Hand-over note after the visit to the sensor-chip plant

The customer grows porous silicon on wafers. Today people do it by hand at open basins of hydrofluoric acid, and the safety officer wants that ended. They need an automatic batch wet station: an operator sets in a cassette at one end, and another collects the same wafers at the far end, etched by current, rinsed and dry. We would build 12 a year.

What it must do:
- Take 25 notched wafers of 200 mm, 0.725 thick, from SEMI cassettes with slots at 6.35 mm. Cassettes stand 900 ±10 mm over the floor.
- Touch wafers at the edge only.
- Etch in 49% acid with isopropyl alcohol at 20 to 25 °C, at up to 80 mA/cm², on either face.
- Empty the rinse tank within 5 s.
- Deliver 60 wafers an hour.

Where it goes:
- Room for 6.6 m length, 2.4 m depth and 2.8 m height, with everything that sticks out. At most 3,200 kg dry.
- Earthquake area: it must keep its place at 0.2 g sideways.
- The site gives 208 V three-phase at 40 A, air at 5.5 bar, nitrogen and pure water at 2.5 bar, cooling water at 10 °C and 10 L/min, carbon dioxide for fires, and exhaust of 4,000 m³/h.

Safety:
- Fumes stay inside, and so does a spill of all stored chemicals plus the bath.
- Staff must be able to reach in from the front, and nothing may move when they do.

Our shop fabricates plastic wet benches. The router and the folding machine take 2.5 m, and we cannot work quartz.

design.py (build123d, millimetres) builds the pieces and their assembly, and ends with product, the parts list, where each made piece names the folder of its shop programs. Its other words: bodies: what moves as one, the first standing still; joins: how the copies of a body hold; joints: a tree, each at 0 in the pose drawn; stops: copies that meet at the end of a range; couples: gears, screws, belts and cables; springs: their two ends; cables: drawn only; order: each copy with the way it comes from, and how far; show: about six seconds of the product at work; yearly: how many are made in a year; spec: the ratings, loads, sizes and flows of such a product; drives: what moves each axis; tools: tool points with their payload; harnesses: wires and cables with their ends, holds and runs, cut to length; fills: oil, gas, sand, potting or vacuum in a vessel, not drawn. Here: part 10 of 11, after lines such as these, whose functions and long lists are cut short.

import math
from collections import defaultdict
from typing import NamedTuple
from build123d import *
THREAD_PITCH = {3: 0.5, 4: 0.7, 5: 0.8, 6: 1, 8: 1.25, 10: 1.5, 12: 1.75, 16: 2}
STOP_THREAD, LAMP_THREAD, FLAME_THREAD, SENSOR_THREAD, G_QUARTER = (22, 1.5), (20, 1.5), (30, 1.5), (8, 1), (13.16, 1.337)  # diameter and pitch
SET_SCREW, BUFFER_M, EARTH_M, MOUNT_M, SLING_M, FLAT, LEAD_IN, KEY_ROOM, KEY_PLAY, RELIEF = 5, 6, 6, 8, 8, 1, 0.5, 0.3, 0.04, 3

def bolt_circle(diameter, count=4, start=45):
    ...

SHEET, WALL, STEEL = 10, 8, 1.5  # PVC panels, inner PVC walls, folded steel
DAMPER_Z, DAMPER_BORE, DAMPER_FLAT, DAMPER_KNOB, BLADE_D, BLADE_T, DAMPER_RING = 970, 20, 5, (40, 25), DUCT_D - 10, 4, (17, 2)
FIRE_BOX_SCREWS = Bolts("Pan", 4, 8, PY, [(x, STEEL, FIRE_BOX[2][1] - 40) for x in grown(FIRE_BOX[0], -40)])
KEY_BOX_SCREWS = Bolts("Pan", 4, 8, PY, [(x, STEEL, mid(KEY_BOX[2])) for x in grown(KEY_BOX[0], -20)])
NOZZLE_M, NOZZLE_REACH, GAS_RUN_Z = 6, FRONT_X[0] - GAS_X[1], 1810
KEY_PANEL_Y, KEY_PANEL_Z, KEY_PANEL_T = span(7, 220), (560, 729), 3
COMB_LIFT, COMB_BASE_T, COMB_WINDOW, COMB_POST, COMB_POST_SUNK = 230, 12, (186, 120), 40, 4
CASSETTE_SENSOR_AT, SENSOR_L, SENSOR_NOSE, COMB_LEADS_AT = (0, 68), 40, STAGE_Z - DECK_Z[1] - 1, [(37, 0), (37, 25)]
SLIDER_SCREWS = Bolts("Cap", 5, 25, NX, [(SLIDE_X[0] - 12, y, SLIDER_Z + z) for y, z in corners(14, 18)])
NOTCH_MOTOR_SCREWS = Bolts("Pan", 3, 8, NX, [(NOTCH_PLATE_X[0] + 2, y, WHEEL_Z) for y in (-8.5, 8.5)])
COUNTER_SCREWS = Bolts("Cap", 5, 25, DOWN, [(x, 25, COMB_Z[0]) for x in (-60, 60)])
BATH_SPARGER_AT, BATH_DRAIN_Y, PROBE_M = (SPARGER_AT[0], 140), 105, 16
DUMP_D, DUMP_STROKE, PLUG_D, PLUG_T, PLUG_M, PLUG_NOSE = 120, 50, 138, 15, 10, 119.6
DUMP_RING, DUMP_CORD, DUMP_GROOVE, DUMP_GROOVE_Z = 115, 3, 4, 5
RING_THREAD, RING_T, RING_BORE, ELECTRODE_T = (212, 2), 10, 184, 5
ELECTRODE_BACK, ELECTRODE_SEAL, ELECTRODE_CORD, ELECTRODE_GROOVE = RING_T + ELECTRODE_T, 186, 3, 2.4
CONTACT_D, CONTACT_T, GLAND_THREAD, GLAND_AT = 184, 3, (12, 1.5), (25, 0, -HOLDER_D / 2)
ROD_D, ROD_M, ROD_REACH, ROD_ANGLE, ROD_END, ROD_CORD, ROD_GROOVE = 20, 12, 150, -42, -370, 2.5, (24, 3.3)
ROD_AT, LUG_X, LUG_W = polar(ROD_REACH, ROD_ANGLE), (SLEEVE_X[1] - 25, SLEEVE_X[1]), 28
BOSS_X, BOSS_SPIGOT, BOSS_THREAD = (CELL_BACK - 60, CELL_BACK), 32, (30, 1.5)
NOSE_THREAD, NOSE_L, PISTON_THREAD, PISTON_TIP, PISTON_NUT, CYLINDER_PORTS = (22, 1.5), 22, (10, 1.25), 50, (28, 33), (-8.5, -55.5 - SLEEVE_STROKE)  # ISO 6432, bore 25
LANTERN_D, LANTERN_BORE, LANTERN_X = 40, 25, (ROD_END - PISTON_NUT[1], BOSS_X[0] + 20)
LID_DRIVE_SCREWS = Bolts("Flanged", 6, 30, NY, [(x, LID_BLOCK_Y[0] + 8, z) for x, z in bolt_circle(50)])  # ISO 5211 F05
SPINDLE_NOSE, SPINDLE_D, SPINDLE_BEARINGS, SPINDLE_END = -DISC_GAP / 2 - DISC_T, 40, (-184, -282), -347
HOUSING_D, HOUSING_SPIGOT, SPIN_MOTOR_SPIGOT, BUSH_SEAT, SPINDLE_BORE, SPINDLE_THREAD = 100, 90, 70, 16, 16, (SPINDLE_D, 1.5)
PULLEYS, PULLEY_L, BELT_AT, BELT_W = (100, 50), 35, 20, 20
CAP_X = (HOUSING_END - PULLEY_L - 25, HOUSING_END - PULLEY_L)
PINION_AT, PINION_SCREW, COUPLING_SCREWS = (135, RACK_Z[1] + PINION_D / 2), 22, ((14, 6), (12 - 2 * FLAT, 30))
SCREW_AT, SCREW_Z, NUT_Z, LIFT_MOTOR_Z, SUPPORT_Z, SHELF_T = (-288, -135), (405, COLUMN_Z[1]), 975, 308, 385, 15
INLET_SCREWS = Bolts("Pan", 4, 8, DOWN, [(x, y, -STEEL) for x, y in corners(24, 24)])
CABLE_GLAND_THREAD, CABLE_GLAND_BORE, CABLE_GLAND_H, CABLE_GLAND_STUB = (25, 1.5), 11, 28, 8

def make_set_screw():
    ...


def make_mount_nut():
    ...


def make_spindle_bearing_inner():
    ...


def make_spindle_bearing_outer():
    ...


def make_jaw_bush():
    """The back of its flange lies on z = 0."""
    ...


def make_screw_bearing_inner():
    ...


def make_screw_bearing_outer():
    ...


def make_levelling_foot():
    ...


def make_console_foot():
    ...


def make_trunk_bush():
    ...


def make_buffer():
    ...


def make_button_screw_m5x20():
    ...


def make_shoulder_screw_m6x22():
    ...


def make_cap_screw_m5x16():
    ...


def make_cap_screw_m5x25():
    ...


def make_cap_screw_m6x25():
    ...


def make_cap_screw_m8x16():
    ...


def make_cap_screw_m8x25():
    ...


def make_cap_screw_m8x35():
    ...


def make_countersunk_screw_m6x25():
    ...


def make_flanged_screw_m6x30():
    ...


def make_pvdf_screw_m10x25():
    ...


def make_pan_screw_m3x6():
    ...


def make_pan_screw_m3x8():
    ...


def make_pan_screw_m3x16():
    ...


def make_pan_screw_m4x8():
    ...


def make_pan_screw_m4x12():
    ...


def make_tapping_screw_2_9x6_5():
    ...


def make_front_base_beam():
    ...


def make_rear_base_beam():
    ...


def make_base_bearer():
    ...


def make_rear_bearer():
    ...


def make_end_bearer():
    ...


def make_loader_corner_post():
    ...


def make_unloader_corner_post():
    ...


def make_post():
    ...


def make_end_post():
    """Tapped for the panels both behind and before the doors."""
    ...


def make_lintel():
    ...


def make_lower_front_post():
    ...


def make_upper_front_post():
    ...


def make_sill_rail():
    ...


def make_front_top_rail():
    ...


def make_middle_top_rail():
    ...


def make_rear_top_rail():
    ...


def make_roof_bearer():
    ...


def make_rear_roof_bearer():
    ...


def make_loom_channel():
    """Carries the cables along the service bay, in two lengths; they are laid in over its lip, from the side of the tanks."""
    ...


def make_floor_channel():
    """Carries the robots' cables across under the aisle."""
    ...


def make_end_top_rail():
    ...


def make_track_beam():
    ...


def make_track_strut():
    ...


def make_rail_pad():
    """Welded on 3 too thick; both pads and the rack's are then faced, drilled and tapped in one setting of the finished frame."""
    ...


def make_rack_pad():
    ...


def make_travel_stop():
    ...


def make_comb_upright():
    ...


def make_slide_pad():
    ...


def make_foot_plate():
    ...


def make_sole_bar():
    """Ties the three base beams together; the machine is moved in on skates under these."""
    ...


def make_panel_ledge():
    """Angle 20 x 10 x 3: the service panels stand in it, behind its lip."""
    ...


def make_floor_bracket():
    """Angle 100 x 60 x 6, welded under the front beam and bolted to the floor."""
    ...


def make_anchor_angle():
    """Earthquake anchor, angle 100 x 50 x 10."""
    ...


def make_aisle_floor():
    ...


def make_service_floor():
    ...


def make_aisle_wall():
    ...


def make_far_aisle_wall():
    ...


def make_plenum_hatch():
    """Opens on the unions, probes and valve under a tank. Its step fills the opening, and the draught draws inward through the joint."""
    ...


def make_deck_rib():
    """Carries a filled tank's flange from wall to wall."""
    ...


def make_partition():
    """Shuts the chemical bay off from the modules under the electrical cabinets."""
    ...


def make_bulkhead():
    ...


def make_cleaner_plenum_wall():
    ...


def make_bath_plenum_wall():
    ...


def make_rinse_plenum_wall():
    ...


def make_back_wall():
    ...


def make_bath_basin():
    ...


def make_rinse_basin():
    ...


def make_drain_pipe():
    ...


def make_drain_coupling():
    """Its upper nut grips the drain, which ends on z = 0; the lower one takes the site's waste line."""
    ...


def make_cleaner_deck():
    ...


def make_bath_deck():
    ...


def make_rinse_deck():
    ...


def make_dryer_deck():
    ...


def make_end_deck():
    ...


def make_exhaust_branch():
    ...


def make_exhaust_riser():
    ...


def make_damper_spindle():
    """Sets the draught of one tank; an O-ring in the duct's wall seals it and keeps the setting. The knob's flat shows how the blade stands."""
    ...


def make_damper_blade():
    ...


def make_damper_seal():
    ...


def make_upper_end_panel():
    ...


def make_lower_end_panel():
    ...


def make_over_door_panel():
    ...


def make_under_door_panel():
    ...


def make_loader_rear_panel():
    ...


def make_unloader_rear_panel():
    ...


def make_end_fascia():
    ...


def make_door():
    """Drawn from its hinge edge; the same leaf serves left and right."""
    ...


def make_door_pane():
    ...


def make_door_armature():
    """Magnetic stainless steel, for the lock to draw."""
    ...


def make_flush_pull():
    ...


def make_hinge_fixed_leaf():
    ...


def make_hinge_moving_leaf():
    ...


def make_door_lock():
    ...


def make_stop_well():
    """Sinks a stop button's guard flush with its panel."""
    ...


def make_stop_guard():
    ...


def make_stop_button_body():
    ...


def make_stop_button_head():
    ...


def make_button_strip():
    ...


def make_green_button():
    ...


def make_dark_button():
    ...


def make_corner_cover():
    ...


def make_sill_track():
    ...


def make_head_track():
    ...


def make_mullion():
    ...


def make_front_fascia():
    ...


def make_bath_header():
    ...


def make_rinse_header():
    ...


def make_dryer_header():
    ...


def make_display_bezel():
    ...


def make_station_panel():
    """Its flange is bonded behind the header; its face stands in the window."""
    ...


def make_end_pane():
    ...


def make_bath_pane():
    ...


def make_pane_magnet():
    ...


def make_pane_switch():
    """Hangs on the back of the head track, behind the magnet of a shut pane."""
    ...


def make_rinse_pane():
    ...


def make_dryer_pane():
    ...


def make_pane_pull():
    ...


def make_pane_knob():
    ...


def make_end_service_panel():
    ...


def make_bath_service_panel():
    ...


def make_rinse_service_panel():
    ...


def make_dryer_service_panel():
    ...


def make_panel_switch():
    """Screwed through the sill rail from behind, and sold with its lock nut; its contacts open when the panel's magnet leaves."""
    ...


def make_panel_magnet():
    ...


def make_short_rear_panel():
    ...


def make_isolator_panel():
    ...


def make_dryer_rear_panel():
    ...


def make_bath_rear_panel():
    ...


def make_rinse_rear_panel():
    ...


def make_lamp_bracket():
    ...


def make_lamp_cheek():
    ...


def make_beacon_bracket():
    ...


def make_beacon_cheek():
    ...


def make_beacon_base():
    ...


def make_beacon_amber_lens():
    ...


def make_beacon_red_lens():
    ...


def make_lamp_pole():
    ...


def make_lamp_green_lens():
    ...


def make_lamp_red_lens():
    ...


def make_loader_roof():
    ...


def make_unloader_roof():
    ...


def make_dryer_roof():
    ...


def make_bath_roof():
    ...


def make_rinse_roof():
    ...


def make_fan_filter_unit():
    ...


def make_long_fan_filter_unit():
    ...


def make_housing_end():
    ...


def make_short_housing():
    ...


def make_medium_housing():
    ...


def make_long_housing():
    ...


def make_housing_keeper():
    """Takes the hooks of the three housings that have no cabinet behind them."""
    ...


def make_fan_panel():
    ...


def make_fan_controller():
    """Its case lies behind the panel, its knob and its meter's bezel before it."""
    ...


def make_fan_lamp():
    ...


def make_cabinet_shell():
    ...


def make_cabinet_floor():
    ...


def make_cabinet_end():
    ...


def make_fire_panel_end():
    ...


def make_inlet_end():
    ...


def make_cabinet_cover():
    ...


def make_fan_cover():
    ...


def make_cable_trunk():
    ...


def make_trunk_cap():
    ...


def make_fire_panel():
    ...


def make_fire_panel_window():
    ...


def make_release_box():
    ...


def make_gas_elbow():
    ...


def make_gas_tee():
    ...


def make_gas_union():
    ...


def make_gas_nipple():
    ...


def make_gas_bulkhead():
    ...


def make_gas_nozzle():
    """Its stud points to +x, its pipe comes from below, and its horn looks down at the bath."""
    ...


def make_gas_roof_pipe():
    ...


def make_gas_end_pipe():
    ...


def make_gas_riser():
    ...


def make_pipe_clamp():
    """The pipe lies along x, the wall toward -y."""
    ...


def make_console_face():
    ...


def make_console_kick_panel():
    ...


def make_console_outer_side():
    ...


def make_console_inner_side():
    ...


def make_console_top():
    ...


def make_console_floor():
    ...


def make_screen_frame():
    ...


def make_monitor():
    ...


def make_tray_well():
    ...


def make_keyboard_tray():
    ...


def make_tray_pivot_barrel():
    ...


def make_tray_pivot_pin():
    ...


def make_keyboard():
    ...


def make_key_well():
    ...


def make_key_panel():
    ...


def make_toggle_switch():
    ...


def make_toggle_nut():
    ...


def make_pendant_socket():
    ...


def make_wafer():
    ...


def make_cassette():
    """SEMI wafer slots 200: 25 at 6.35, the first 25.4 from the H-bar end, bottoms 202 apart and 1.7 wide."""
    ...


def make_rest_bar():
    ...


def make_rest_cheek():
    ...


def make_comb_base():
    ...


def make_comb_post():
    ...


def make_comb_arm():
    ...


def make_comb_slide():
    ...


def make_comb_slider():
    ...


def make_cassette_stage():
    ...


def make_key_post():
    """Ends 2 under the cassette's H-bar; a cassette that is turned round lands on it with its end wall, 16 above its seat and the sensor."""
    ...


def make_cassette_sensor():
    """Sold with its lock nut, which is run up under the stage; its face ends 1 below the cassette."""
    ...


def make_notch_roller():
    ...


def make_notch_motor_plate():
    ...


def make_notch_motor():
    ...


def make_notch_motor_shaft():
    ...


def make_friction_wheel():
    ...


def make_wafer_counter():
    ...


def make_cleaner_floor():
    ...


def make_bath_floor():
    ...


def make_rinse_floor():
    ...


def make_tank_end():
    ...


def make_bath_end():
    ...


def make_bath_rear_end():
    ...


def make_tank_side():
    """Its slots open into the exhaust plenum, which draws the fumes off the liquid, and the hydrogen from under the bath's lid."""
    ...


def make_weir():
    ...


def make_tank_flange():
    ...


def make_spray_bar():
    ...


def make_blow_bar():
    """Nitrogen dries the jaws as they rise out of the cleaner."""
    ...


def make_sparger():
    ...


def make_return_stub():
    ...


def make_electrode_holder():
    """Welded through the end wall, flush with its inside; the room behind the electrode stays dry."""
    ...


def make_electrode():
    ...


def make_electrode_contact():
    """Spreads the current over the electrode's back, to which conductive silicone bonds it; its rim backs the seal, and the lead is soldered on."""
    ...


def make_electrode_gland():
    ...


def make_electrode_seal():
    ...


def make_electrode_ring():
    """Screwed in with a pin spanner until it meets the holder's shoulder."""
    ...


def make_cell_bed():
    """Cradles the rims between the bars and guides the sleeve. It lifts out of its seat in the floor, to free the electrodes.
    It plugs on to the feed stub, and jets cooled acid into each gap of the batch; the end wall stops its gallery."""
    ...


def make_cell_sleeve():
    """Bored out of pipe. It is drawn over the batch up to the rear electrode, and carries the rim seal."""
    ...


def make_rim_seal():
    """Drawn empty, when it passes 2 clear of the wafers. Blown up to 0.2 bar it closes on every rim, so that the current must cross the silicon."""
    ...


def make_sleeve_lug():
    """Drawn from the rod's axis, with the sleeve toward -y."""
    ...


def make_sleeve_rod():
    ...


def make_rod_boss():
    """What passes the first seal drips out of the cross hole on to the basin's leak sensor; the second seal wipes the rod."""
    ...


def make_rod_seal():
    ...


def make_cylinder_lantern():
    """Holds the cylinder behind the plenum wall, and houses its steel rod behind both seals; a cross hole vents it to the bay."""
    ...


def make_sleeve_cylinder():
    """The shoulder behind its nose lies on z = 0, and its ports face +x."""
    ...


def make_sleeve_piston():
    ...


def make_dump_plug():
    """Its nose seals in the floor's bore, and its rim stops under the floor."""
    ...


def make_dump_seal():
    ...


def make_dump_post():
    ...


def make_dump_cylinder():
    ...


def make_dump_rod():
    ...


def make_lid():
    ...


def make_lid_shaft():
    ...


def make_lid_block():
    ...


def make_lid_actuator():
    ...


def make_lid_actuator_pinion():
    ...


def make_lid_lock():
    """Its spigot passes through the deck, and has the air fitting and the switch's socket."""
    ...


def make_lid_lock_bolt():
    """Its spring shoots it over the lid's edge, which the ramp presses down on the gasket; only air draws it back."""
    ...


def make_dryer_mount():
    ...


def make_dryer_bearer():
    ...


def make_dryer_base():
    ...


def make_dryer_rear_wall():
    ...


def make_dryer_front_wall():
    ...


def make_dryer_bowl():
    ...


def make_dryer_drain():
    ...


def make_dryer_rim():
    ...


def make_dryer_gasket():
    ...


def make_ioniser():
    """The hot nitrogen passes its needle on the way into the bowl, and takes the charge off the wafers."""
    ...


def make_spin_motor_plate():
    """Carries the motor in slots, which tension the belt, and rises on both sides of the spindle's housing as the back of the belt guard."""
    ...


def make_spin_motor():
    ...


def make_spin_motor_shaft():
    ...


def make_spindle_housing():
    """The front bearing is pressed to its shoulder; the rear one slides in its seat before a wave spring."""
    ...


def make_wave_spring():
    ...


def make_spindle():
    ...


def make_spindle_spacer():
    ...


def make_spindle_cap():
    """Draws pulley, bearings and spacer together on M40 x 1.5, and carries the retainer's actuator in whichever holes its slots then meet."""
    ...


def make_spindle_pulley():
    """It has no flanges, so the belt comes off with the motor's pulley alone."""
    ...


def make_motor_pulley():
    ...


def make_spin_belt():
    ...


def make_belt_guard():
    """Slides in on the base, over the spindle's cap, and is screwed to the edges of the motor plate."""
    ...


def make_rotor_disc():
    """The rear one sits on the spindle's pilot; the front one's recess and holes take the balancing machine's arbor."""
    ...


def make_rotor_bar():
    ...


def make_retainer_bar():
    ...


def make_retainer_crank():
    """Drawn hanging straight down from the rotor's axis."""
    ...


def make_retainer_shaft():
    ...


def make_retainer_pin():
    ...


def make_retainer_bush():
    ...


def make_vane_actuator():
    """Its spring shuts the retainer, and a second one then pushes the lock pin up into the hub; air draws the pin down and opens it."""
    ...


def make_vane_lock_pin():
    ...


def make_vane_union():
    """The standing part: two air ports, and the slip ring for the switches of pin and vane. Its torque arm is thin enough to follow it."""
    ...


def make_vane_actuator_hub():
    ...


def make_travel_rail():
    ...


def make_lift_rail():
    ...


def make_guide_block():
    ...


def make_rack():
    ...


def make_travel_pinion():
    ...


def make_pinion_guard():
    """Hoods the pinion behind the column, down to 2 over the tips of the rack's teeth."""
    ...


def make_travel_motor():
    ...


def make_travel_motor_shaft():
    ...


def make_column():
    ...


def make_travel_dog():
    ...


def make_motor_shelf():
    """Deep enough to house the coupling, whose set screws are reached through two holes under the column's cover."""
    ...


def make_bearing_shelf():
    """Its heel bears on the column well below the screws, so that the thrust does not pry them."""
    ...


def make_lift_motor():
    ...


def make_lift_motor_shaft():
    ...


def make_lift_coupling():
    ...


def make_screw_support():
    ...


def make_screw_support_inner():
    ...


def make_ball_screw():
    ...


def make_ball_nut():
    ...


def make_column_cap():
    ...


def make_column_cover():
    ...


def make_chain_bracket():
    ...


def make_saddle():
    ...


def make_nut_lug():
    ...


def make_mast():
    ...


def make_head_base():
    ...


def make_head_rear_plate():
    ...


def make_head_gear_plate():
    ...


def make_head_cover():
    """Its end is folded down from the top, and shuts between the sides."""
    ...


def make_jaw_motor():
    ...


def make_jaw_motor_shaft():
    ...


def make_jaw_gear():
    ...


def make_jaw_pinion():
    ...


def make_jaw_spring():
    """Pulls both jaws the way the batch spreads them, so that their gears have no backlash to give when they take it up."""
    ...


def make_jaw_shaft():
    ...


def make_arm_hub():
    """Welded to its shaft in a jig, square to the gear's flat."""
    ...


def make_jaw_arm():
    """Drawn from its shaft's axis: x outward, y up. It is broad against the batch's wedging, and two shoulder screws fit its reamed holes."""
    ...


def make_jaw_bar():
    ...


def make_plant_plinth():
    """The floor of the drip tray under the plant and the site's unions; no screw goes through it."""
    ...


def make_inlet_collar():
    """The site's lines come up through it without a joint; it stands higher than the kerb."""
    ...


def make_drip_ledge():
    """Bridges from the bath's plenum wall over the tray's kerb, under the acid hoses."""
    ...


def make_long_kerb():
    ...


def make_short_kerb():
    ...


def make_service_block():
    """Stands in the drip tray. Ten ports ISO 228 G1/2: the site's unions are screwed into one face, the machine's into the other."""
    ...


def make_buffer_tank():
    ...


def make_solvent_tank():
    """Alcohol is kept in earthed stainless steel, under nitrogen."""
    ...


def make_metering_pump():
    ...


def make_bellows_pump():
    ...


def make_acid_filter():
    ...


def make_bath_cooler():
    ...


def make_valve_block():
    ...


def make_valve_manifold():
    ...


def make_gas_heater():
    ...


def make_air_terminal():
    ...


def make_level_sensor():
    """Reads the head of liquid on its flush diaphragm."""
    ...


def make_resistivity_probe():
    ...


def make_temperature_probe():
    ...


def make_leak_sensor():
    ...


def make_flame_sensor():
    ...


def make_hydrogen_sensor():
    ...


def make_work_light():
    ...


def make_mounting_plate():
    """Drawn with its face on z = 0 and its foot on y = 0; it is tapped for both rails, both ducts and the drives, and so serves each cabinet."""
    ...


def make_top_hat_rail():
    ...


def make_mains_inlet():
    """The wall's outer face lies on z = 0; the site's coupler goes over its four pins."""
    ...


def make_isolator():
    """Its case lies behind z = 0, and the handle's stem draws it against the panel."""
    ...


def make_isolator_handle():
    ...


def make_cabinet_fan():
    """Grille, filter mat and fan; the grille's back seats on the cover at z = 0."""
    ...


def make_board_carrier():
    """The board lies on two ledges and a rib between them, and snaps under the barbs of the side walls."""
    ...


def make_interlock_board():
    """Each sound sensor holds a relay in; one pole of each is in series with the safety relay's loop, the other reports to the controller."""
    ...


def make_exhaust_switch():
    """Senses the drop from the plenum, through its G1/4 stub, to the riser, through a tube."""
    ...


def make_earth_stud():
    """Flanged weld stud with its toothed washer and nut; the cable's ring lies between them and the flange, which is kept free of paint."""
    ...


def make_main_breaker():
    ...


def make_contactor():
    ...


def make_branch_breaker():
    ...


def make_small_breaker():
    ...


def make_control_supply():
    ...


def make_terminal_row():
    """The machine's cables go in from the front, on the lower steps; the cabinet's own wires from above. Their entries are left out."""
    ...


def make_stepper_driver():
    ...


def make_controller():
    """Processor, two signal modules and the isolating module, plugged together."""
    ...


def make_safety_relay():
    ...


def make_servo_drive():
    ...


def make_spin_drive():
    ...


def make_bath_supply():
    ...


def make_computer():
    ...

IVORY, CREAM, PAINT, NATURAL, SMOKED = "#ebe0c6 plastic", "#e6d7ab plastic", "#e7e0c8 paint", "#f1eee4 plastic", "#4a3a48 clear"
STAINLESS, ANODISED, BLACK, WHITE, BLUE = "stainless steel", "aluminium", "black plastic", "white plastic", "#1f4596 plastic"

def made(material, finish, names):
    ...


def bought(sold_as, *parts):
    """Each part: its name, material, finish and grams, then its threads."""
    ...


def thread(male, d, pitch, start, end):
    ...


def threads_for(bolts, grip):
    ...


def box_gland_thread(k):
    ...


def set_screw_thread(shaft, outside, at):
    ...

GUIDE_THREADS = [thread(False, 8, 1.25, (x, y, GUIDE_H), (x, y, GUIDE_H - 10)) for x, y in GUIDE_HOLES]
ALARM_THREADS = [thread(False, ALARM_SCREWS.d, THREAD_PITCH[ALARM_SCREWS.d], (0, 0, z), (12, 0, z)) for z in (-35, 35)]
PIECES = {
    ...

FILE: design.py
    **bought("push button 24 square, snap-in, black, 24 V", ("Dark button", "PC", BLACK, 10)),
    **bought("blanking cap 24 square for 10 mm panels", ("Port cap", "PA6", CREAM, 3)),
    **bought("station keypad 140 x 80 with 16 lit keys, 24 V 2 W", ("Station panel", "ABS", BLUE, 258)),
    **bought("rotating beacon 148 mm, red and amber, with buzzer, 24 V 25 W", ("Beacon base", "ABS", "#e4ddcf plastic", 1190, thread(True, 20, 1.5, 0, -15)),
             ("Beacon amber lens", "acrylic", "#f0a000 clear", 170), ("Beacon red lens", "acrylic", "#c4140c clear", 170)),
    **bought("light tower 56 mm, 2 segments, on a pole, LED 24 V 3 W", ("Lamp pole", "aluminium", ANODISED, 260, thread(True, 20, 1.5, 0, -15)),
             ("Lamp green lens", "PC", "#1e8a3c plastic", 25), ("Lamp red lens", "PC", "#c4140c plastic", 35)),
    **bought("fan filter unit 575 x 575, U15, 460 m3/h, 208 V 100 W", ("Fan filter unit", "galvanised steel sheet", "zinc steel", 17000)),
    **bought("fan filter unit 875 x 575, U15, 720 m3/h, 208 V 140 W", ("Long fan filter unit", "galvanised steel sheet", "zinc steel", 23000)),
    **bought("fan speed controller with lamp and pressure meter, 208 V", ("Fan panel", "steel", PAINT, 420), ("Fan controller", "ABS V0", BLACK, 260),
             ("Fan lamp", "PC", "#e0541c plastic", 10)),
    **bought("fire suppression control panel 410 x 412, 24 V 20 W", ("Fire panel", "steel", "#8f1f18 paint", 9000, *threads_for(FIRE_BOX_SCREWS, STEEL), box_gland_thread(0)),
             ("Fire panel window", "PC", BLACK, 220)),
    **bought("keyed release switch box 110 x 120, 24 V", ("Release box", "steel", STAINLESS, 700, *threads_for(KEY_BOX_SCREWS, STEEL), box_gland_thread(1))),
    **bought("compression elbow for tube 16", ("Gas elbow", "stainless steel 316", STAINLESS, 170)),
    **bought("compression union for tube 16", ("Gas union", "stainless steel 316", STAINLESS, 170)),
    **bought("compression tee for tube 16", ("Gas tee", "stainless steel 316", STAINLESS, 240)),
    **bought("bulkhead elbow for tube 16", ("Gas bulkhead", "stainless steel 316", STAINLESS, 190)),
    **bought("carbon dioxide horn nozzle for tube 16, with stud M6",
             ("Gas nozzle", "stainless steel 316", STAINLESS, 450, thread(True, NOZZLE_M, 1, (NOZZLE_REACH, 0, 0), (NOZZLE_REACH + 8, 0, 0)))),
    **bought("pipe clip for tube 16, adhesive base", ("Pipe clamp", "PA6", "#1c5c9c plastic", 45)),
    **bought("open-frame monitor 15 inch, 24 V 20 W", ("Monitor", "steel", BLACK, 2950)),
    **bought("adhesive membrane keypad, 12 keys", ("Keypad", "PC", "#182a52 plastic", 39)),
    **bought("adhesive flat keyboard, 90 keys, with pointing pad", ("Keyboard", "PC", "#8d867e plastic", 180)),
    **bought("fire alarm horn and strobe, 24 V 2 W", ("Strobe", "ABS", "#c8281c plastic", 300, *ALARM_THREADS), ("Strobe lens", "PC", WHITE, 30)),
    **bought("fire alarm pull station", ("Pull station", "ABS", "#b81e1c plastic", 273, *ALARM_THREADS)),
    **bought("knurled torque hinge insert 12 mm, 3.4 N m", ("Tray pivot barrel", "steel", STAINLESS, 9), ("Tray pivot pin", "steel", STAINLESS, 11)),
    **bought("panel key switch 16 mm, with key, 24 V", ("Key switch", "PA6", BLACK, 18, thread(True, 16, 1, 0, -10)), ("Switch key", "brass", "nickel plated", 12)),
    **bought("panel nut M16 x 1", ("Key switch nut", "brass", "nickel plated", 3, thread(False, 16, 1, 0, 4))),
    **bought("split ring 17 x 1.2", ("Key ring", "steel", "nickel plated", 0.5)),
    **bought("spare key", ("Spare key", "brass", "nickel plated", 3.4)),
    **bought("dimple key with a plastic bow", ("Cabinet key", "brass", BLACK, 9)),
    **bought("toggle switch M6, on-off, 3 A 250 V", ("Toggle switch", "brass", "nickel plated", 4.4, thread(True, 6, 0.75, -KEY_PANEL_T, 9 - KEY_PANEL_T))),
    **bought("panel nut M6 x 0.75", ("Toggle nut", "brass", "nickel plated", 0.5, thread(False, 6, 0.75, 0, 2))),
    **bought("20-way panel socket for the teach pendant", ("Pendant socket", "PBT", BLACK, 12)),
    **bought("magnetic push latch 32 x 18", ("Flap latch", "ABS", BLACK, 14)),
    **bought("adhesive steel strike plate 16 x 12 x 1", ("Flap strike", "steel", "nickel plated", 1.5)),

    **bought("silicon wafer 200 x 0.725", ("Wafer", "silicon", "#565c6b paint", 53)),
    **bought("PFA cassette for 25 wafers of 200", ("Cassette", "PFA", NATURAL, 1350)),
    **bought("inert electrode 200 x 5, boron-doped diamond on silicon", ("Electrode", "silicon", "#565c6b paint", 366)),
    **bought("ball screw slide actuator 60 wide, stroke 230, with stepper motor and brake, 24 V 70 W",
             ("Comb slide", "steel", "blackened steel", 4100), ("Comb slider", "steel", "ground steel", 400, *threads_for(SLIDER_SCREWS, 12))),
    **bought("photoelectric sensor M8 with lock nut, 24 V", ("Cassette sensor", "brass", "nickel plated", 18, thread(True, *SENSOR_THREAD, 0, SENSOR_NOSE))),
    **bought("wafer counting sensor, 25 channels at 6.35, 24 V 4 W", ("Wafer counter", "PC", BLACK, 110, *threads_for(COUNTER_SCREWS, COMB_BASE_T))),

    **bought("spur gear motor 25 mm, 24 V 3 W, 30 rpm",
             ("Notch motor", "steel", "zinc steel", 90, *threads_for(NOTCH_MOTOR_SCREWS, 4)), ("Notch motor shaft", "steel", "steel", 3)),
    **bought("urethane drive wheel 30 x 10, hub 18 long, bore 4 with a flat", ("Friction wheel", "rubber PU", "#c9a24a plastic", 9)),
    "Dump seal": {"bought": f"ORING {DUMP_RING}x{DUMP_CORD}", "material": "rubber FKM"},
    "Damper seal": {"bought": "ORING {}x{}".format(*DAMPER_RING), "material": "rubber FKM"},
    **bought("cable gland M12 x 1.5, PVDF with FKM seal, for cable 3 to 6.5", ("Electrode gland", "PVDF", NATURAL, 18, thread(True, *GLAND_THREAD, 0, -9))),
    "Electrode seal": {"bought": f"ORING {ELECTRODE_SEAL}x{ELECTRODE_CORD}", "material": "rubber FFKM"},
    "Rod seal": {"bought": f"ORING {ROD_D}x{ROD_CORD}", "material": "rubber FFKM"},
    **bought("inflatable flat seal 171 x 2.5, FKM, with stem and snap studs, 0.2 bar", ("Rim seal", "rubber FKM", "black rubber", 390)),
    **bought("round air cylinder 25 x 195, magnetic piston, 295 N at 6 bar, with two reed switches",
             ("Sleeve cylinder", "stainless steel 304 and aluminium", ANODISED, 261, thread(True, *NOSE_THREAD, 0, NOSE_L)),
             ("Sleeve piston", "stainless steel", "chrome", 199, thread(True, *PISTON_THREAD, PISTON_NUT[1], PISTON_TIP))),
    **bought("temperature probe Pt100 M16 x 80, sheathed in PFA, with FFKM face seal",
             ("Temperature probe", "PFA", NATURAL, 55, thread(True, PROBE_M, 2, 0, SHEET))),
    **bought("resistivity probe M16 for pure water, with FKM face seal, 18 megohm cm, 24 V",
             ("Resistivity probe", "PVDF", NATURAL, 70, thread(True, PROBE_M, 2, 0, SHEET))),
    **bought("all-plastic dump valve air cylinder with foot flange and rod wiper, bore 50, stroke 50",
             ("Dump cylinder", "PVDF", NATURAL, 1200),
             ("Dump rod", "PVDF", NATURAL, 30, thread(False, 10, 1.5, 0, -16))),
    **bought("quarter-turn air actuator in a sealed all-plastic case, bore 52, ISO 5211 F05, 24 N m, with two reed switches",
             ("Lid actuator", "PP-GF30", BLACK, 700, *threads_for(LID_DRIVE_SCREWS, 22)),
             ("Lid actuator pinion", "nickel alloy C-22", "steel", 220)),
    **bought("spring-locked air bolt in a sealed all-plastic case, bore 20, stroke 30, 60 N, with reed switch 24 V",
             ("Lid lock", "PP-GF30", BLACK, 230), ("Lid lock bolt", "PVDF", NATURAL, 38)),
    **bought("AC servo motor 80 flange with tapped face, 0.75 kW, 3000 rpm",
             ("Spin motor", "aluminium and steel", "black paint", 2088, *[thread(False, 6, 1, (x, y, 0), (x, y, -17)) for x, y in bolt_circle(90)]),
             ("Spin motor shaft", "steel C45", "steel", 312)),
    **bought("timing pulley 5M, 64 teeth, bore 40", ("Spindle pulley", "aluminium", ANODISED, 480, set_screw_thread(SPINDLE_D, PULLEYS[0], BELT_AT))),
    **bought("timing pulley 5M, 32 teeth, bore 19 with keyway", ("Motor pulley", "aluminium", ANODISED, 140, set_screw_thread(19, PULLEYS[1], BELT_AT))),
    **bought("timing belt 5M x 20, 900 long", ("Spin belt", "rubber", "black rubber", 65)),
    **bought("spring-return vane rotary air actuator, 2 N m, angle set to 141, with sprung end lock, two reed switches, rotary union and slip ring",
             ("Vane actuator", "aluminium", ANODISED, 380), ("Vane actuator hub", "steel", "steel", 55), ("Vane lock pin", "steel", "steel", 4),
             ("Vane union", "aluminium", ANODISED, 160)),
    **bought("profile rail 30, cut to length, with carriages of 38.7 kN", ("Travel rail", "bearing steel", "ground steel", 20200),
             ("Lift rail", "bearing steel", "ground steel", 3490), ("Guide block", "bearing steel", "ground steel", 880, *GUIDE_THREADS)),
    **bought("rack and pinion set, module 2, 4400 long, two keyed pinions of 30 teeth", ("Rack", "steel C45", "blackened steel", 13500),
             ("Travel pinion", "steel C45", "blackened steel", 450, set_screw_thread(16, 36, PINION_SCREW))),
    **bought("AC servo motor 60 flange, 0.4 kW, with spring brake and planetary gearbox 60, ratio 20", ("Travel motor", "aluminium and steel", "black paint", 3100),
             ("Travel motor shaft", "alloy steel 42CrMo4", "steel", 110)),
    **bought("AC servo motor 60 flange, 0.4 kW, 3000 rpm, brake", ("Lift motor", "aluminium and steel", "black paint", 1357), ("Lift motor shaft", "steel C45", "steel", 203)),
    **bought("bellows coupling 32 x 36, bores 14 with keyway and 12",
             ("Lift coupling", "aluminium", ANODISED, 60, *[set_screw_thread(14, 32, at) for shaft, at in COUPLING_SCREWS])),
    **bought("flanged thrust bearing unit FK15 with its lock nut M15 x 1", ("Screw support", "steel", "blackened steel", 228),
             ("Screw support inner", "steel", "steel", 60, thread(False, 15, 1, 0, 12))),
    **bought("ball screw and nut 20 x 5, thread 640 long, 15.2 kN",
             ("Ball screw", "bearing steel", "bright steel", 1540, thread(True, 20, 5, 0, SCREW_Z[1] - SCREW_Z[0]), thread(True, 15, 1, -40, -28)),
             ("Ball nut", "bearing steel", "grey steel", 338, thread(False, 20, 5, -10, 41))),
    **bought("geared stepper motor NEMA 17 with absolute encoder and spring brake, ratio 50, 6 N m, 24 V",
             ("Jaw motor", "steel", "black paint", 850, *[thread(False, 3, 0.5, (x, y, 0), (x, y, -7)) for x, y in bolt_circle(28)]),
             ("Jaw motor shaft", "steel", "steel", 22)),

    **bought("PFA-lined day tank 20 L, capped, with vent port, dip tube and level switch 24 V", ("Buffer tank", "PE", NATURAL, 2100)),
    **bought("stainless solvent canister 20 L, with dip tube, relief valve and intrinsically safe level switch 24 V", ("Solvent tank", "stainless steel 316L", STAINLESS, 7800)),
    **bought("diaphragm metering pump, PTFE head, 200 mL/min, with back-pressure valve 5 bar, flameproof, 24 V 20 W", ("Metering pump", "PVDF", BLUE, 2400)),
    **bought("air-driven PTFE bellows pump, 20 L/min, with suction manifold", ("Bellows pump", "PTFE", NATURAL, 11000)),
    **bought("PFA filter housing with 10 inch cartridge, 0.05 micron", ("Acid filter", "PFA", NATURAL, 3800)),
    **bought("PFA shell-and-tube heat exchanger, 1 m2, for 3.5 kW on cooling water at 10 C, with control valve 24 V", ("Bath cooler", "PTFE", "light grey plastic", 6500)),
    **bought("PTFE block of six air-opened diaphragm valves, tube 1/2 and 3/4", ("Valve block", "PTFE", NATURAL, 4600)),
    **bought("PTFE manifold of six air-opened diaphragm valves, tube 1/2, with regulator and gauge, 0.5 to 4 bar", ("Valve manifold", "PTFE", NATURAL, 4200)),
    **bought("jacketed nitrogen heater 208 V 500 W with thermostat at 60 C and thermal fuse", ("Gas heater", "aluminium and steel", STAINLESS, 3200)),
    **bought("in-line gas ioniser G1/4 with filter, to 100 C, 24 V 2 W", ("Ioniser", "stainless steel 316", STAINLESS, 320, thread(True, *G_QUARTER, 0, -10))),
    **bought("valve terminal of 26 solenoid valves with filter regulator, pressure switch and one outlet of 0.2 bar, 24 V 20 W", ("Air terminal", "aluminium", ANODISED, 5200)),
    **bought("hydrostatic level sensor M16, 0 to 50 mbar, PFA with FFKM face seal, 24 V", ("Level sensor", "PFA", NATURAL, 40, thread(True, 16, 2, 0, SHEET))),
    **bought("optical floor leak sensor, 24 V", ("Leak sensor", "PFA", NATURAL, 25)),
    **bought("infrared flame detector M30, 24 V 1 W", ("Flame sensor", "PP", "#c8281c plastic", 170, thread(True, 30, 1.5, 0, -12))),
    **bought("hydrogen detector M30 for ducts, trips at 1%, 24 V 2 W", ("Hydrogen sensor", "PP", "light grey plastic", 170, thread(True, *FLAME_THREAD, 0, -12))),
    **bought("LED strip light in a sealed sleeve, adhesive, 4600 long, 24 V 44 W", ("Work light", "PVC", WHITE, 900)),
    **bought("top-hat rail 35 x 7.5 x 600", ("Top hat rail", "steel", "zinc steel", 220)),
    **bought("flanged mains inlet for a panel, three phases and earth, 208 V 63 A",
             ("Mains inlet", "PA6", BLACK, 170, *threads_for(INLET_SCREWS, STEEL))),
    **bought("enclosed main switch, 3-pole 63 A, for one-hole mounting", ("Isolator", "PC", "light grey plastic", 900, thread(False, *STOP_THREAD, 0, -20))),
    **bought("lockable main switch handle 66 x 66, stem M22", ("Isolator handle", "PA6", "#c8281c plastic", 70, thread(True, *STOP_THREAD, 0, -SHEET - 14))),
    **bought("cabinet filter fan, cut-out 177, 105 m3/h, 230 V 19 W", ("Cabinet fan", "ABS V0", "light grey plastic", 1300)),
    **bought("carrier for boards 72 wide, for top-hat rail, 116 long", ("Board carrier", "PA6", "#2f7d46 plastic", 110)),
    **bought("differential draught pressure switch, G1/4 and tube 6, 50 to 500 Pa, two contacts, 24 V", ("Exhaust switch", "PP", "light grey plastic", 160, thread(True, *G_QUARTER, 0, -10))),
    **bought("stainless earthing weld stud M6 x 16 with flange, toothed lock washer and nut", ("Earth stud", "stainless steel 304", STAINLESS, 9)),
    **bought("slotted wiring duct 40 x 80 x 600, with its lid", ("Wiring duct", "PVC", "grey plastic", 330)),
    **bought("cable tie mount 22 x 14 for cementing, ties to 4.8", ("Tie mount", "PVC", "light grey plastic", 3)),
    **bought("cable gland M25 x 1.5, PVDF, with an FKM insert that has a hole for each cable",
             ("Cable gland", "PVDF", NATURAL, 25, thread(True, *CABLE_GLAND_THREAD, 0, -CABLE_GLAND_STUB))),
    **bought("closed energy chain, 26 x 26 inside, radius 108, cut to length, with end brackets",
             ("Long chain", "PA6", BLACK, 1500), ("Short chain", "PA6", BLACK, 110), ("Chain loop", "PA6", BLACK, 380)),
    **made("FR4", "#1d6b3a plastic", "Interlock board"),
    **bought("breaker for top-hat rail, 3-pole C50", ("Main breaker", "PA6", WHITE, 330)),
    **bought("breaker for top-hat rail, 2-pole C20", ("Branch breaker", "PA6", WHITE, 220)),
    **bought("breaker for top-hat rail, 2-pole C6", ("Small breaker", "PA6", WHITE, 220)),
    **bought("contactor with mirror contact, 3-pole 65 A, coil 24 V 4 W", ("Contactor", "PA6", "dark grey plastic", 900)),
    **bought("power supply for top-hat rail, with input fuse, 208 V to 24 V 20 A", ("Control supply", "aluminium", ANODISED, 1500)),
    **bought("row of three-level terminal blocks 442 long, with bridges, earth terminals, end stops and a fuse terminal for each 24 V branch",
             ("Terminal row", "PA6", "light grey plastic", 1400)),
    **bought("stepper driver for two axes with encoders and brakes, on the motion bus, 24 V 4 A", ("Stepper driver", "PC", BLACK, 400)),
    **bought("programmable controller with motion bus, two signal modules of 32 in and 32 out, and an isolating input module [Ex ia], 24 V 21 W",
             ("Controller", "PC", "dark grey plastic", 1950)),
    **bought("safety relay for stops, locks and cover switches, 24 V 4 W", ("Safety relay", "PC", "#f2c010 plastic", 350)),
    **bought("two-axis servo amplifier 2 x 0.4 kW, 208 V, with safe torque off, loss 60 W", ("Servo drive", "PC", BLACK, 1500)),
    **bought("servo amplifier 0.75 kW, 208 V, with safe torque off, loss 50 W", ("Spin drive", "PC", BLACK, 1600)),
    **bought("reversing current source with fan, 208 V in, 100 V 30 A out", ("Bath supply", "aluminium", ANODISED, 5500)),
    **bought("industrial computer, 208 V 150 W, with fan", ("Computer", "steel", "#9a9488 paint", 9000)),
}
for name in ("Wafer", "Cassette"):
    PIECES[name]["prop"] = True
PIECES["Spindle"]["threads"] = [thread(True, *SPINDLE_THREAD, (CAP_X[1], 0, 0), (SPINDLE_END, 0, 0))]
PIECES["Spindle cap"]["threads"] = [thread(False, *SPINDLE_THREAD, (CAP_X[1], 0, 0), (CAP_X[1] - 15, 0, 0))]
PIECES["Dump plug"]["threads"] = [thread(True, PLUG_M, THREAD_PITCH[PLUG_M], -PLUG_T - RELIEF, -PLUG_T - 14)]
for male, female, size, ends in (("Electrode ring", "Electrode holder", RING_THREAD, (0, RING_T - RELIEF)),
                                 ("Sleeve rod", "Sleeve lug", (ROD_M, THREAD_PITCH[ROD_M]), (LUG_X[0] + RELIEF, LUG_X[1] - 1)),
                                 ("Rod boss", "Cylinder lantern", BOSS_THREAD, (LANTERN_X[1] - RELIEF, BOSS_X[0]))):
    for name in (male, female):
        PIECES[name]["threads"] = [thread(name == male, *size, *[(x, 0, 0) for x in ends])]

if __name__ == "__main__":
    front_base_beam = make_front_base_beam()
    rear_base_beam = make_rear_base_beam()
    loader_corner_post = make_loader_corner_post()
    unloader_corner_post = make_unloader_corner_post()
    end_bearer = make_end_bearer()
    base_bearer = make_base_bearer()
    dryer_bearer = make_dryer_bearer()
    floor_channel = make_floor_channel()
    rear_bearer = make_rear_bearer()
    sole_bar = make_sole_bar()
    foot_plate = make_foot_plate()
    floor_bracket = make_floor_bracket()
    panel_ledge = make_panel_ledge()
    track_beam = make_track_beam()
    track_strut = make_track_strut()
    end_post = make_end_post()
    rail_pad = make_rail_pad()
    rack_pad = make_rack_pad()
    travel_stop = make_travel_stop()
    comb_upright = make_comb_upright()
    slide_pad = make_slide_pad()
    post = make_post()
    lintel = make_lintel()
    lower_front_post = make_lower_front_post()
    sill_rail = make_sill_rail()
    upper_front_post = make_upper_front_post()
    front_top_rail = make_front_top_rail()
    middle_top_rail = make_middle_top_rail()
    rear_top_rail = make_rear_top_rail()
    end_top_rail = make_end_top_rail()
    roof_bearer = make_roof_bearer()
    rear_roof_bearer = make_rear_roof_bearer()
    loom_channel = make_loom_channel()
    earth_stud = make_earth_stud()
    panel_switch = make_panel_switch()
    levelling_foot = make_levelling_foot()
    aisle_floor = make_aisle_floor()
    service_floor = make_service_floor()
    aisle_wall = make_aisle_wall()
    far_aisle_wall = make_far_aisle_wall()
    partition = make_partition()
    dryer_mount = make_dryer_mount()
    dryer_base = make_dryer_base()
    dryer_rear_wall = make_dryer_rear_wall()
    dryer_front_wall = make_dryer_front_wall()
    spin_motor_plate = make_spin_motor_plate()
    dryer_bowl = make_dryer_bowl()
    dryer_drain = make_dryer_drain()
    dryer_rim = make_dryer_rim()
    spindle_housing = make_spindle_housing()
    spindle_bearing_inner = make_spindle_bearing_inner()
    spindle_bearing_outer = make_spindle_bearing_outer()
    spindle = make_spindle()
    spindle_spacer = make_spindle_spacer()
    wave_spring = make_wave_spring()
    cap_screw_m8x25 = make_cap_screw_m8x25()
    rotor_disc = make_rotor_disc()
    rotor_bar = make_rotor_bar()
    retainer_bush = make_retainer_bush()
    retainer_bar = make_retainer_bar()
    retainer_crank = make_retainer_crank()
    retainer_pin = make_retainer_pin()
    countersunk_screw_m6x25 = make_countersunk_screw_m6x25()
    retainer_shaft = make_retainer_shaft()
    set_screw = make_set_screw()
    spin_motor = make_spin_motor()
    spin_motor_shaft = make_spin_motor_shaft()
    cap_screw_m6x25 = make_cap_screw_m6x25()
    spindle_pulley = make_spindle_pulley()
    motor_pulley = make_motor_pulley()
    spin_belt = make_spin_belt()
    spindle_cap = make_spindle_cap()
    gas_heater = make_gas_heater()
    ioniser = make_ioniser()
    dryer_gasket = make_dryer_gasket()
    mount_nut = make_mount_nut()
    drain_coupling = make_drain_coupling()
    belt_guard = make_belt_guard()
    cap_screw_m5x16 = make_cap_screw_m5x16()
    vane_actuator = make_vane_actuator()
    vane_actuator_hub = make_vane_actuator_hub()
    vane_lock_pin = make_vane_lock_pin()
    vane_union = make_vane_union()
    tapping_screw_2_9x6_5 = make_tapping_screw_2_9x6_5()
    back_wall = make_back_wall()
    rinse_plenum_wall = make_rinse_plenum_wall()
    bath_plenum_wall = make_bath_plenum_wall()
    cleaner_plenum_wall = make_cleaner_plenum_wall()
    bulkhead = make_bulkhead()
    bath_basin = make_bath_basin()
    drain_pipe = make_drain_pipe()
    exhaust_riser = make_exhaust_riser()
    damper_spindle = make_damper_spindle()
    damper_seal = make_damper_seal()
    damper_blade = make_damper_blade()
    exhaust_branch = make_exhaust_branch()
    leak_sensor = make_leak_sensor()
    deck_rib = make_deck_rib()
    rinse_basin = make_rinse_basin()
    comb_slide = make_comb_slide()
    comb_slider = make_comb_slider()
    comb_arm = make_comb_arm()
    cap_screw_m5x25 = make_cap_screw_m5x25()
    end_deck = make_end_deck()
    cleaner_deck = make_cleaner_deck()
    bath_deck = make_bath_deck()
    rinse_deck = make_rinse_deck()
    dryer_deck = make_dryer_deck()
    plenum_hatch = make_plenum_hatch()
    flanged_screw_m6x30 = make_flanged_screw_m6x30()
    comb_base = make_comb_base()
    comb_post = make_comb_post()
    notch_motor_plate = make_notch_motor_plate()
    notch_motor = make_notch_motor()
    notch_motor_shaft = make_notch_motor_shaft()
    pan_screw_m3x8 = make_pan_screw_m3x8()
    friction_wheel = make_friction_wheel()
    rest_cheek = make_rest_cheek()
    rest_bar = make_rest_bar()
    notch_roller = make_notch_roller()
    wafer_counter = make_wafer_counter()
    cap_screw_m8x35 = make_cap_screw_m8x35()
    cassette_stage = make_cassette_stage()
    key_post = make_key_post()
    cassette_sensor = make_cassette_sensor()
    cassette = make_cassette()
    cleaner_floor = make_cleaner_floor()
    blow_bar = make_blow_bar()
    spray_bar = make_spray_bar()
    tank_end = make_tank_end()
    tank_side = make_tank_side()
    tank_flange = make_tank_flange()
    bath_floor = make_bath_floor()
    sparger = make_sparger()
    bath_end = make_bath_end()
    bath_rear_end = make_bath_rear_end()
    weir = make_weir()
    return_stub = make_return_stub()
    electrode_holder = make_electrode_holder()
    rod_boss = make_rod_boss()
    rod_seal = make_rod_seal()
    electrode_seal = make_electrode_seal()
    electrode = make_electrode()
    electrode_contact = make_electrode_contact()
    electrode_ring = make_electrode_ring()
    electrode_gland = make_electrode_gland()
    temperature_probe = make_temperature_probe()
    level_sensor = make_level_sensor()
    shoulder_screw_m6x22 = make_shoulder_screw_m6x22()
    cell_bed = make_cell_bed()
    cell_sleeve = make_cell_sleeve()
    sleeve_lug = make_sleeve_lug()
    rim_seal = make_rim_seal()
    sleeve_cylinder = make_sleeve_cylinder()
    sleeve_piston = make_sleeve_piston()
    sleeve_rod = make_sleeve_rod()
    cylinder_lantern = make_cylinder_lantern()
    rinse_floor = make_rinse_floor()
    dump_post = make_dump_post()
    dump_cylinder = make_dump_cylinder()
    dump_rod = make_dump_rod()
    dump_plug = make_dump_plug()
    dump_seal = make_dump_seal()
    pvdf_screw_m10x25 = make_pvdf_screw_m10x25()
    resistivity_probe = make_resistivity_probe()
    lid_block = make_lid_block()
    lid_actuator = make_lid_actuator()
    lid_actuator_pinion = make_lid_actuator_pinion()
    lid_lock = make_lid_lock()
    lid_lock_bolt = make_lid_lock_bolt()
    lid_shaft = make_lid_shaft()
    lid = make_lid()
    rack = make_rack()
    travel_rail = make_travel_rail()
    guide_block = make_guide_block()
    buffer = make_buffer()
    column = make_column()
    travel_motor = make_travel_motor()
    travel_motor_shaft = make_travel_motor_shaft()
    travel_pinion = make_travel_pinion()
    pinion_guard = make_pinion_guard()
    travel_dog = make_travel_dog()
    lift_rail = make_lift_rail()
    saddle = make_saddle()
    nut_lug = make_nut_lug()
    mast = make_mast()
    head_base = make_head_base()
    cap_screw_m8x16 = make_cap_screw_m8x16()
    bearing_shelf = make_bearing_shelf()
    screw_support = make_screw_support()
    screw_support_inner = make_screw_support_inner()
    ball_screw = make_ball_screw()
    ball_nut = make_ball_nut()
    lift_coupling = make_lift_coupling()
    motor_shelf = make_motor_shelf()
    lift_motor = make_lift_motor()
    lift_motor_shaft = make_lift_motor_shaft()
    column_cap = make_column_cap()
    screw_bearing_inner = make_screw_bearing_inner()
    screw_bearing_outer = make_screw_bearing_outer()
    head_gear_plate = make_head_gear_plate()
    jaw_motor = make_jaw_motor()
    jaw_motor_shaft = make_jaw_motor_shaft()
    pan_screw_m3x16 = make_pan_screw_m3x16()
    head_rear_plate = make_head_rear_plate()
    jaw_pinion = make_jaw_pinion()
    jaw_bush = make_jaw_bush()
    jaw_shaft = make_jaw_shaft()
    arm_hub = make_arm_hub()
    jaw_gear = make_jaw_gear()
    jaw_spring = make_jaw_spring()
    head_cover = make_head_cover()
    pan_screw_m4x8 = make_pan_screw_m4x8()
    column_cover = make_column_cover()
    chain_bracket = make_chain_bracket()
    jaw_arm = make_jaw_arm()
    jaw_bar = make_jaw_bar()
    wafer = make_wafer()
    plant_plinth = make_plant_plinth()
    inlet_collar = make_inlet_collar()
    long_kerb = make_long_kerb()
    short_kerb = make_short_kerb()
    buffer_tank = make_buffer_tank()
    solvent_tank = make_solvent_tank()
    metering_pump = make_metering_pump()
    bellows_pump = make_bellows_pump()
    acid_filter = make_acid_filter()
    bath_cooler = make_bath_cooler()
    valve_block = make_valve_block()
    valve_manifold = make_valve_manifold()
    air_terminal = make_air_terminal()
    service_block = make_service_block()
    drip_ledge = make_drip_ledge()
    hydrogen_sensor = make_hydrogen_sensor()
    exhaust_switch = make_exhaust_switch()
    flame_sensor = make_flame_sensor()
    work_light = make_work_light()
    gas_nozzle = make_gas_nozzle()
    loader_roof = make_loader_roof()
    bath_roof = make_bath_roof()
    rinse_roof = make_rinse_roof()
    dryer_roof = make_dryer_roof()
    unloader_roof = make_unloader_roof()
    fan_filter_unit = make_fan_filter_unit()
    short_housing = make_short_housing()
    housing_end = make_housing_end()
    fan_panel = make_fan_panel()
    fan_controller = make_fan_controller()
    fan_lamp = make_fan_lamp()
    pan_screw_m4x12 = make_pan_screw_m4x12()
    medium_housing = make_medium_housing()
    long_fan_filter_unit = make_long_fan_filter_unit()
    long_housing = make_long_housing()
    housing_keeper = make_housing_keeper()
    cabinet_shell = make_cabinet_shell()
    cabinet_floor = make_cabinet_floor()
    fire_panel_end = make_fire_panel_end()

    inlet_end = make_inlet_end()
    mains_inlet = make_mains_inlet()
    fire_panel = make_fire_panel()
    fire_panel_window = make_fire_panel_window()
    release_box = make_release_box()
    cabinet_end = make_cabinet_end()
    cable_trunk = make_cable_trunk()
    trunk_cap = make_trunk_cap()
    trunk_bush = make_trunk_bush()
    button_screw_m5x20 = make_button_screw_m5x20()
    mounting_plate = make_mounting_plate()
    top_hat_rail = make_top_hat_rail()
    terminal_row = make_terminal_row()
    main_breaker = make_main_breaker()
    control_supply = make_control_supply()
    contactor = make_contactor()
    branch_breaker = make_branch_breaker()
    small_breaker = make_small_breaker()
    cabinet_cover = make_cabinet_cover()
    stepper_driver = make_stepper_driver()
    servo_drive = make_servo_drive()
    spin_drive = make_spin_drive()
    bath_supply = make_bath_supply()
    fan_cover = make_fan_cover()
    cabinet_fan = make_cabinet_fan()
    controller = make_controller()
    safety_relay = make_safety_relay()
    board_carrier = make_board_carrier()
    interlock_board = make_interlock_board()
    door_lock = make_door_lock()
    end_fascia = make_end_fascia()
    upper_end_panel = make_upper_end_panel()
    button_strip = make_button_strip()
    green_button = make_green_button()
    under_door_panel = make_under_door_panel()
    stop_well = make_stop_well()
    stop_guard = make_stop_guard()
    stop_button_body = make_stop_button_body()
    stop_button_head = make_stop_button_head()
    lower_end_panel = make_lower_end_panel()
    over_door_panel = make_over_door_panel()
    loader_rear_panel = make_loader_rear_panel()
    anchor_angle = make_anchor_angle()
    door = make_door()
    door_pane = make_door_pane()
    door_armature = make_door_armature()
    flush_pull = make_flush_pull()
    hinge_moving_leaf = make_hinge_moving_leaf()
    hinge_fixed_leaf = make_hinge_fixed_leaf()
    unloader_rear_panel = make_unloader_rear_panel()
    sill_track = make_sill_track()
    mullion = make_mullion()
    pane_pull = make_pane_pull()
    end_pane = make_end_pane()
    pane_magnet = make_pane_magnet()
    pane_knob = make_pane_knob()
    bath_pane = make_bath_pane()
    rinse_pane = make_rinse_pane()
    dryer_pane = make_dryer_pane()
    head_track = make_head_track()
    pane_switch = make_pane_switch()
    bath_header = make_bath_header()
    display_bezel = make_display_bezel()
    station_panel = make_station_panel()
    dark_button = make_dark_button()
    rinse_header = make_rinse_header()
    dryer_header = make_dryer_header()
    front_fascia = make_front_fascia()
    corner_cover = make_corner_cover()
    end_service_panel = make_end_service_panel()
    panel_magnet = make_panel_magnet()
    bath_service_panel = make_bath_service_panel()
    rinse_service_panel = make_rinse_service_panel()
    dryer_service_panel = make_dryer_service_panel()
    lamp_bracket = make_lamp_bracket()
    lamp_cheek = make_lamp_cheek()
    lamp_pole = make_lamp_pole()
    lamp_green_lens = make_lamp_green_lens()
    lamp_red_lens = make_lamp_red_lens()
    beacon_bracket = make_beacon_bracket()
    beacon_cheek = make_beacon_cheek()
    beacon_base = make_beacon_base()
    beacon_amber_lens = make_beacon_amber_lens()
    beacon_red_lens = make_beacon_red_lens()
    isolator_panel = make_isolator_panel()
    isolator = make_isolator()
    isolator_handle = make_isolator_handle()
    bath_rear_panel = make_bath_rear_panel()
    rinse_rear_panel = make_rinse_rear_panel()
    dryer_rear_panel = make_dryer_rear_panel()
    short_rear_panel = make_short_rear_panel()
    gas_tee = make_gas_tee()
    gas_riser = make_gas_riser()
    gas_elbow = make_gas_elbow()
    gas_roof_pipe = make_gas_roof_pipe()
    gas_union = make_gas_union()
    gas_nipple = make_gas_nipple()
    gas_end_pipe = make_gas_end_pipe()
    pipe_clamp = make_pipe_clamp()
    gas_bulkhead = make_gas_bulkhead()
    console_face = make_console_face()
    screen_frame = make_screen_frame()
    key_well = make_key_well()
    console_outer_side = make_console_outer_side()
    console_inner_side = make_console_inner_side()
    console_top = make_console_top()
    console_floor = make_console_floor()
    console_kick_panel = make_console_kick_panel()
    console_foot = make_console_foot()
    computer = make_computer()
    monitor = make_monitor()
    tray_well = make_tray_well()
    keyboard_tray = make_keyboard_tray()
    keyboard = make_keyboard()
    tray_pivot_barrel = make_tray_pivot_barrel()
    tray_pivot_pin = make_tray_pivot_pin()
    key_panel = make_key_panel()
    pendant_socket = make_pendant_socket()
    pan_screw_m3x6 = make_pan_screw_m3x6()
    toggle_switch = make_toggle_switch()
    toggle_nut = make_toggle_nut()
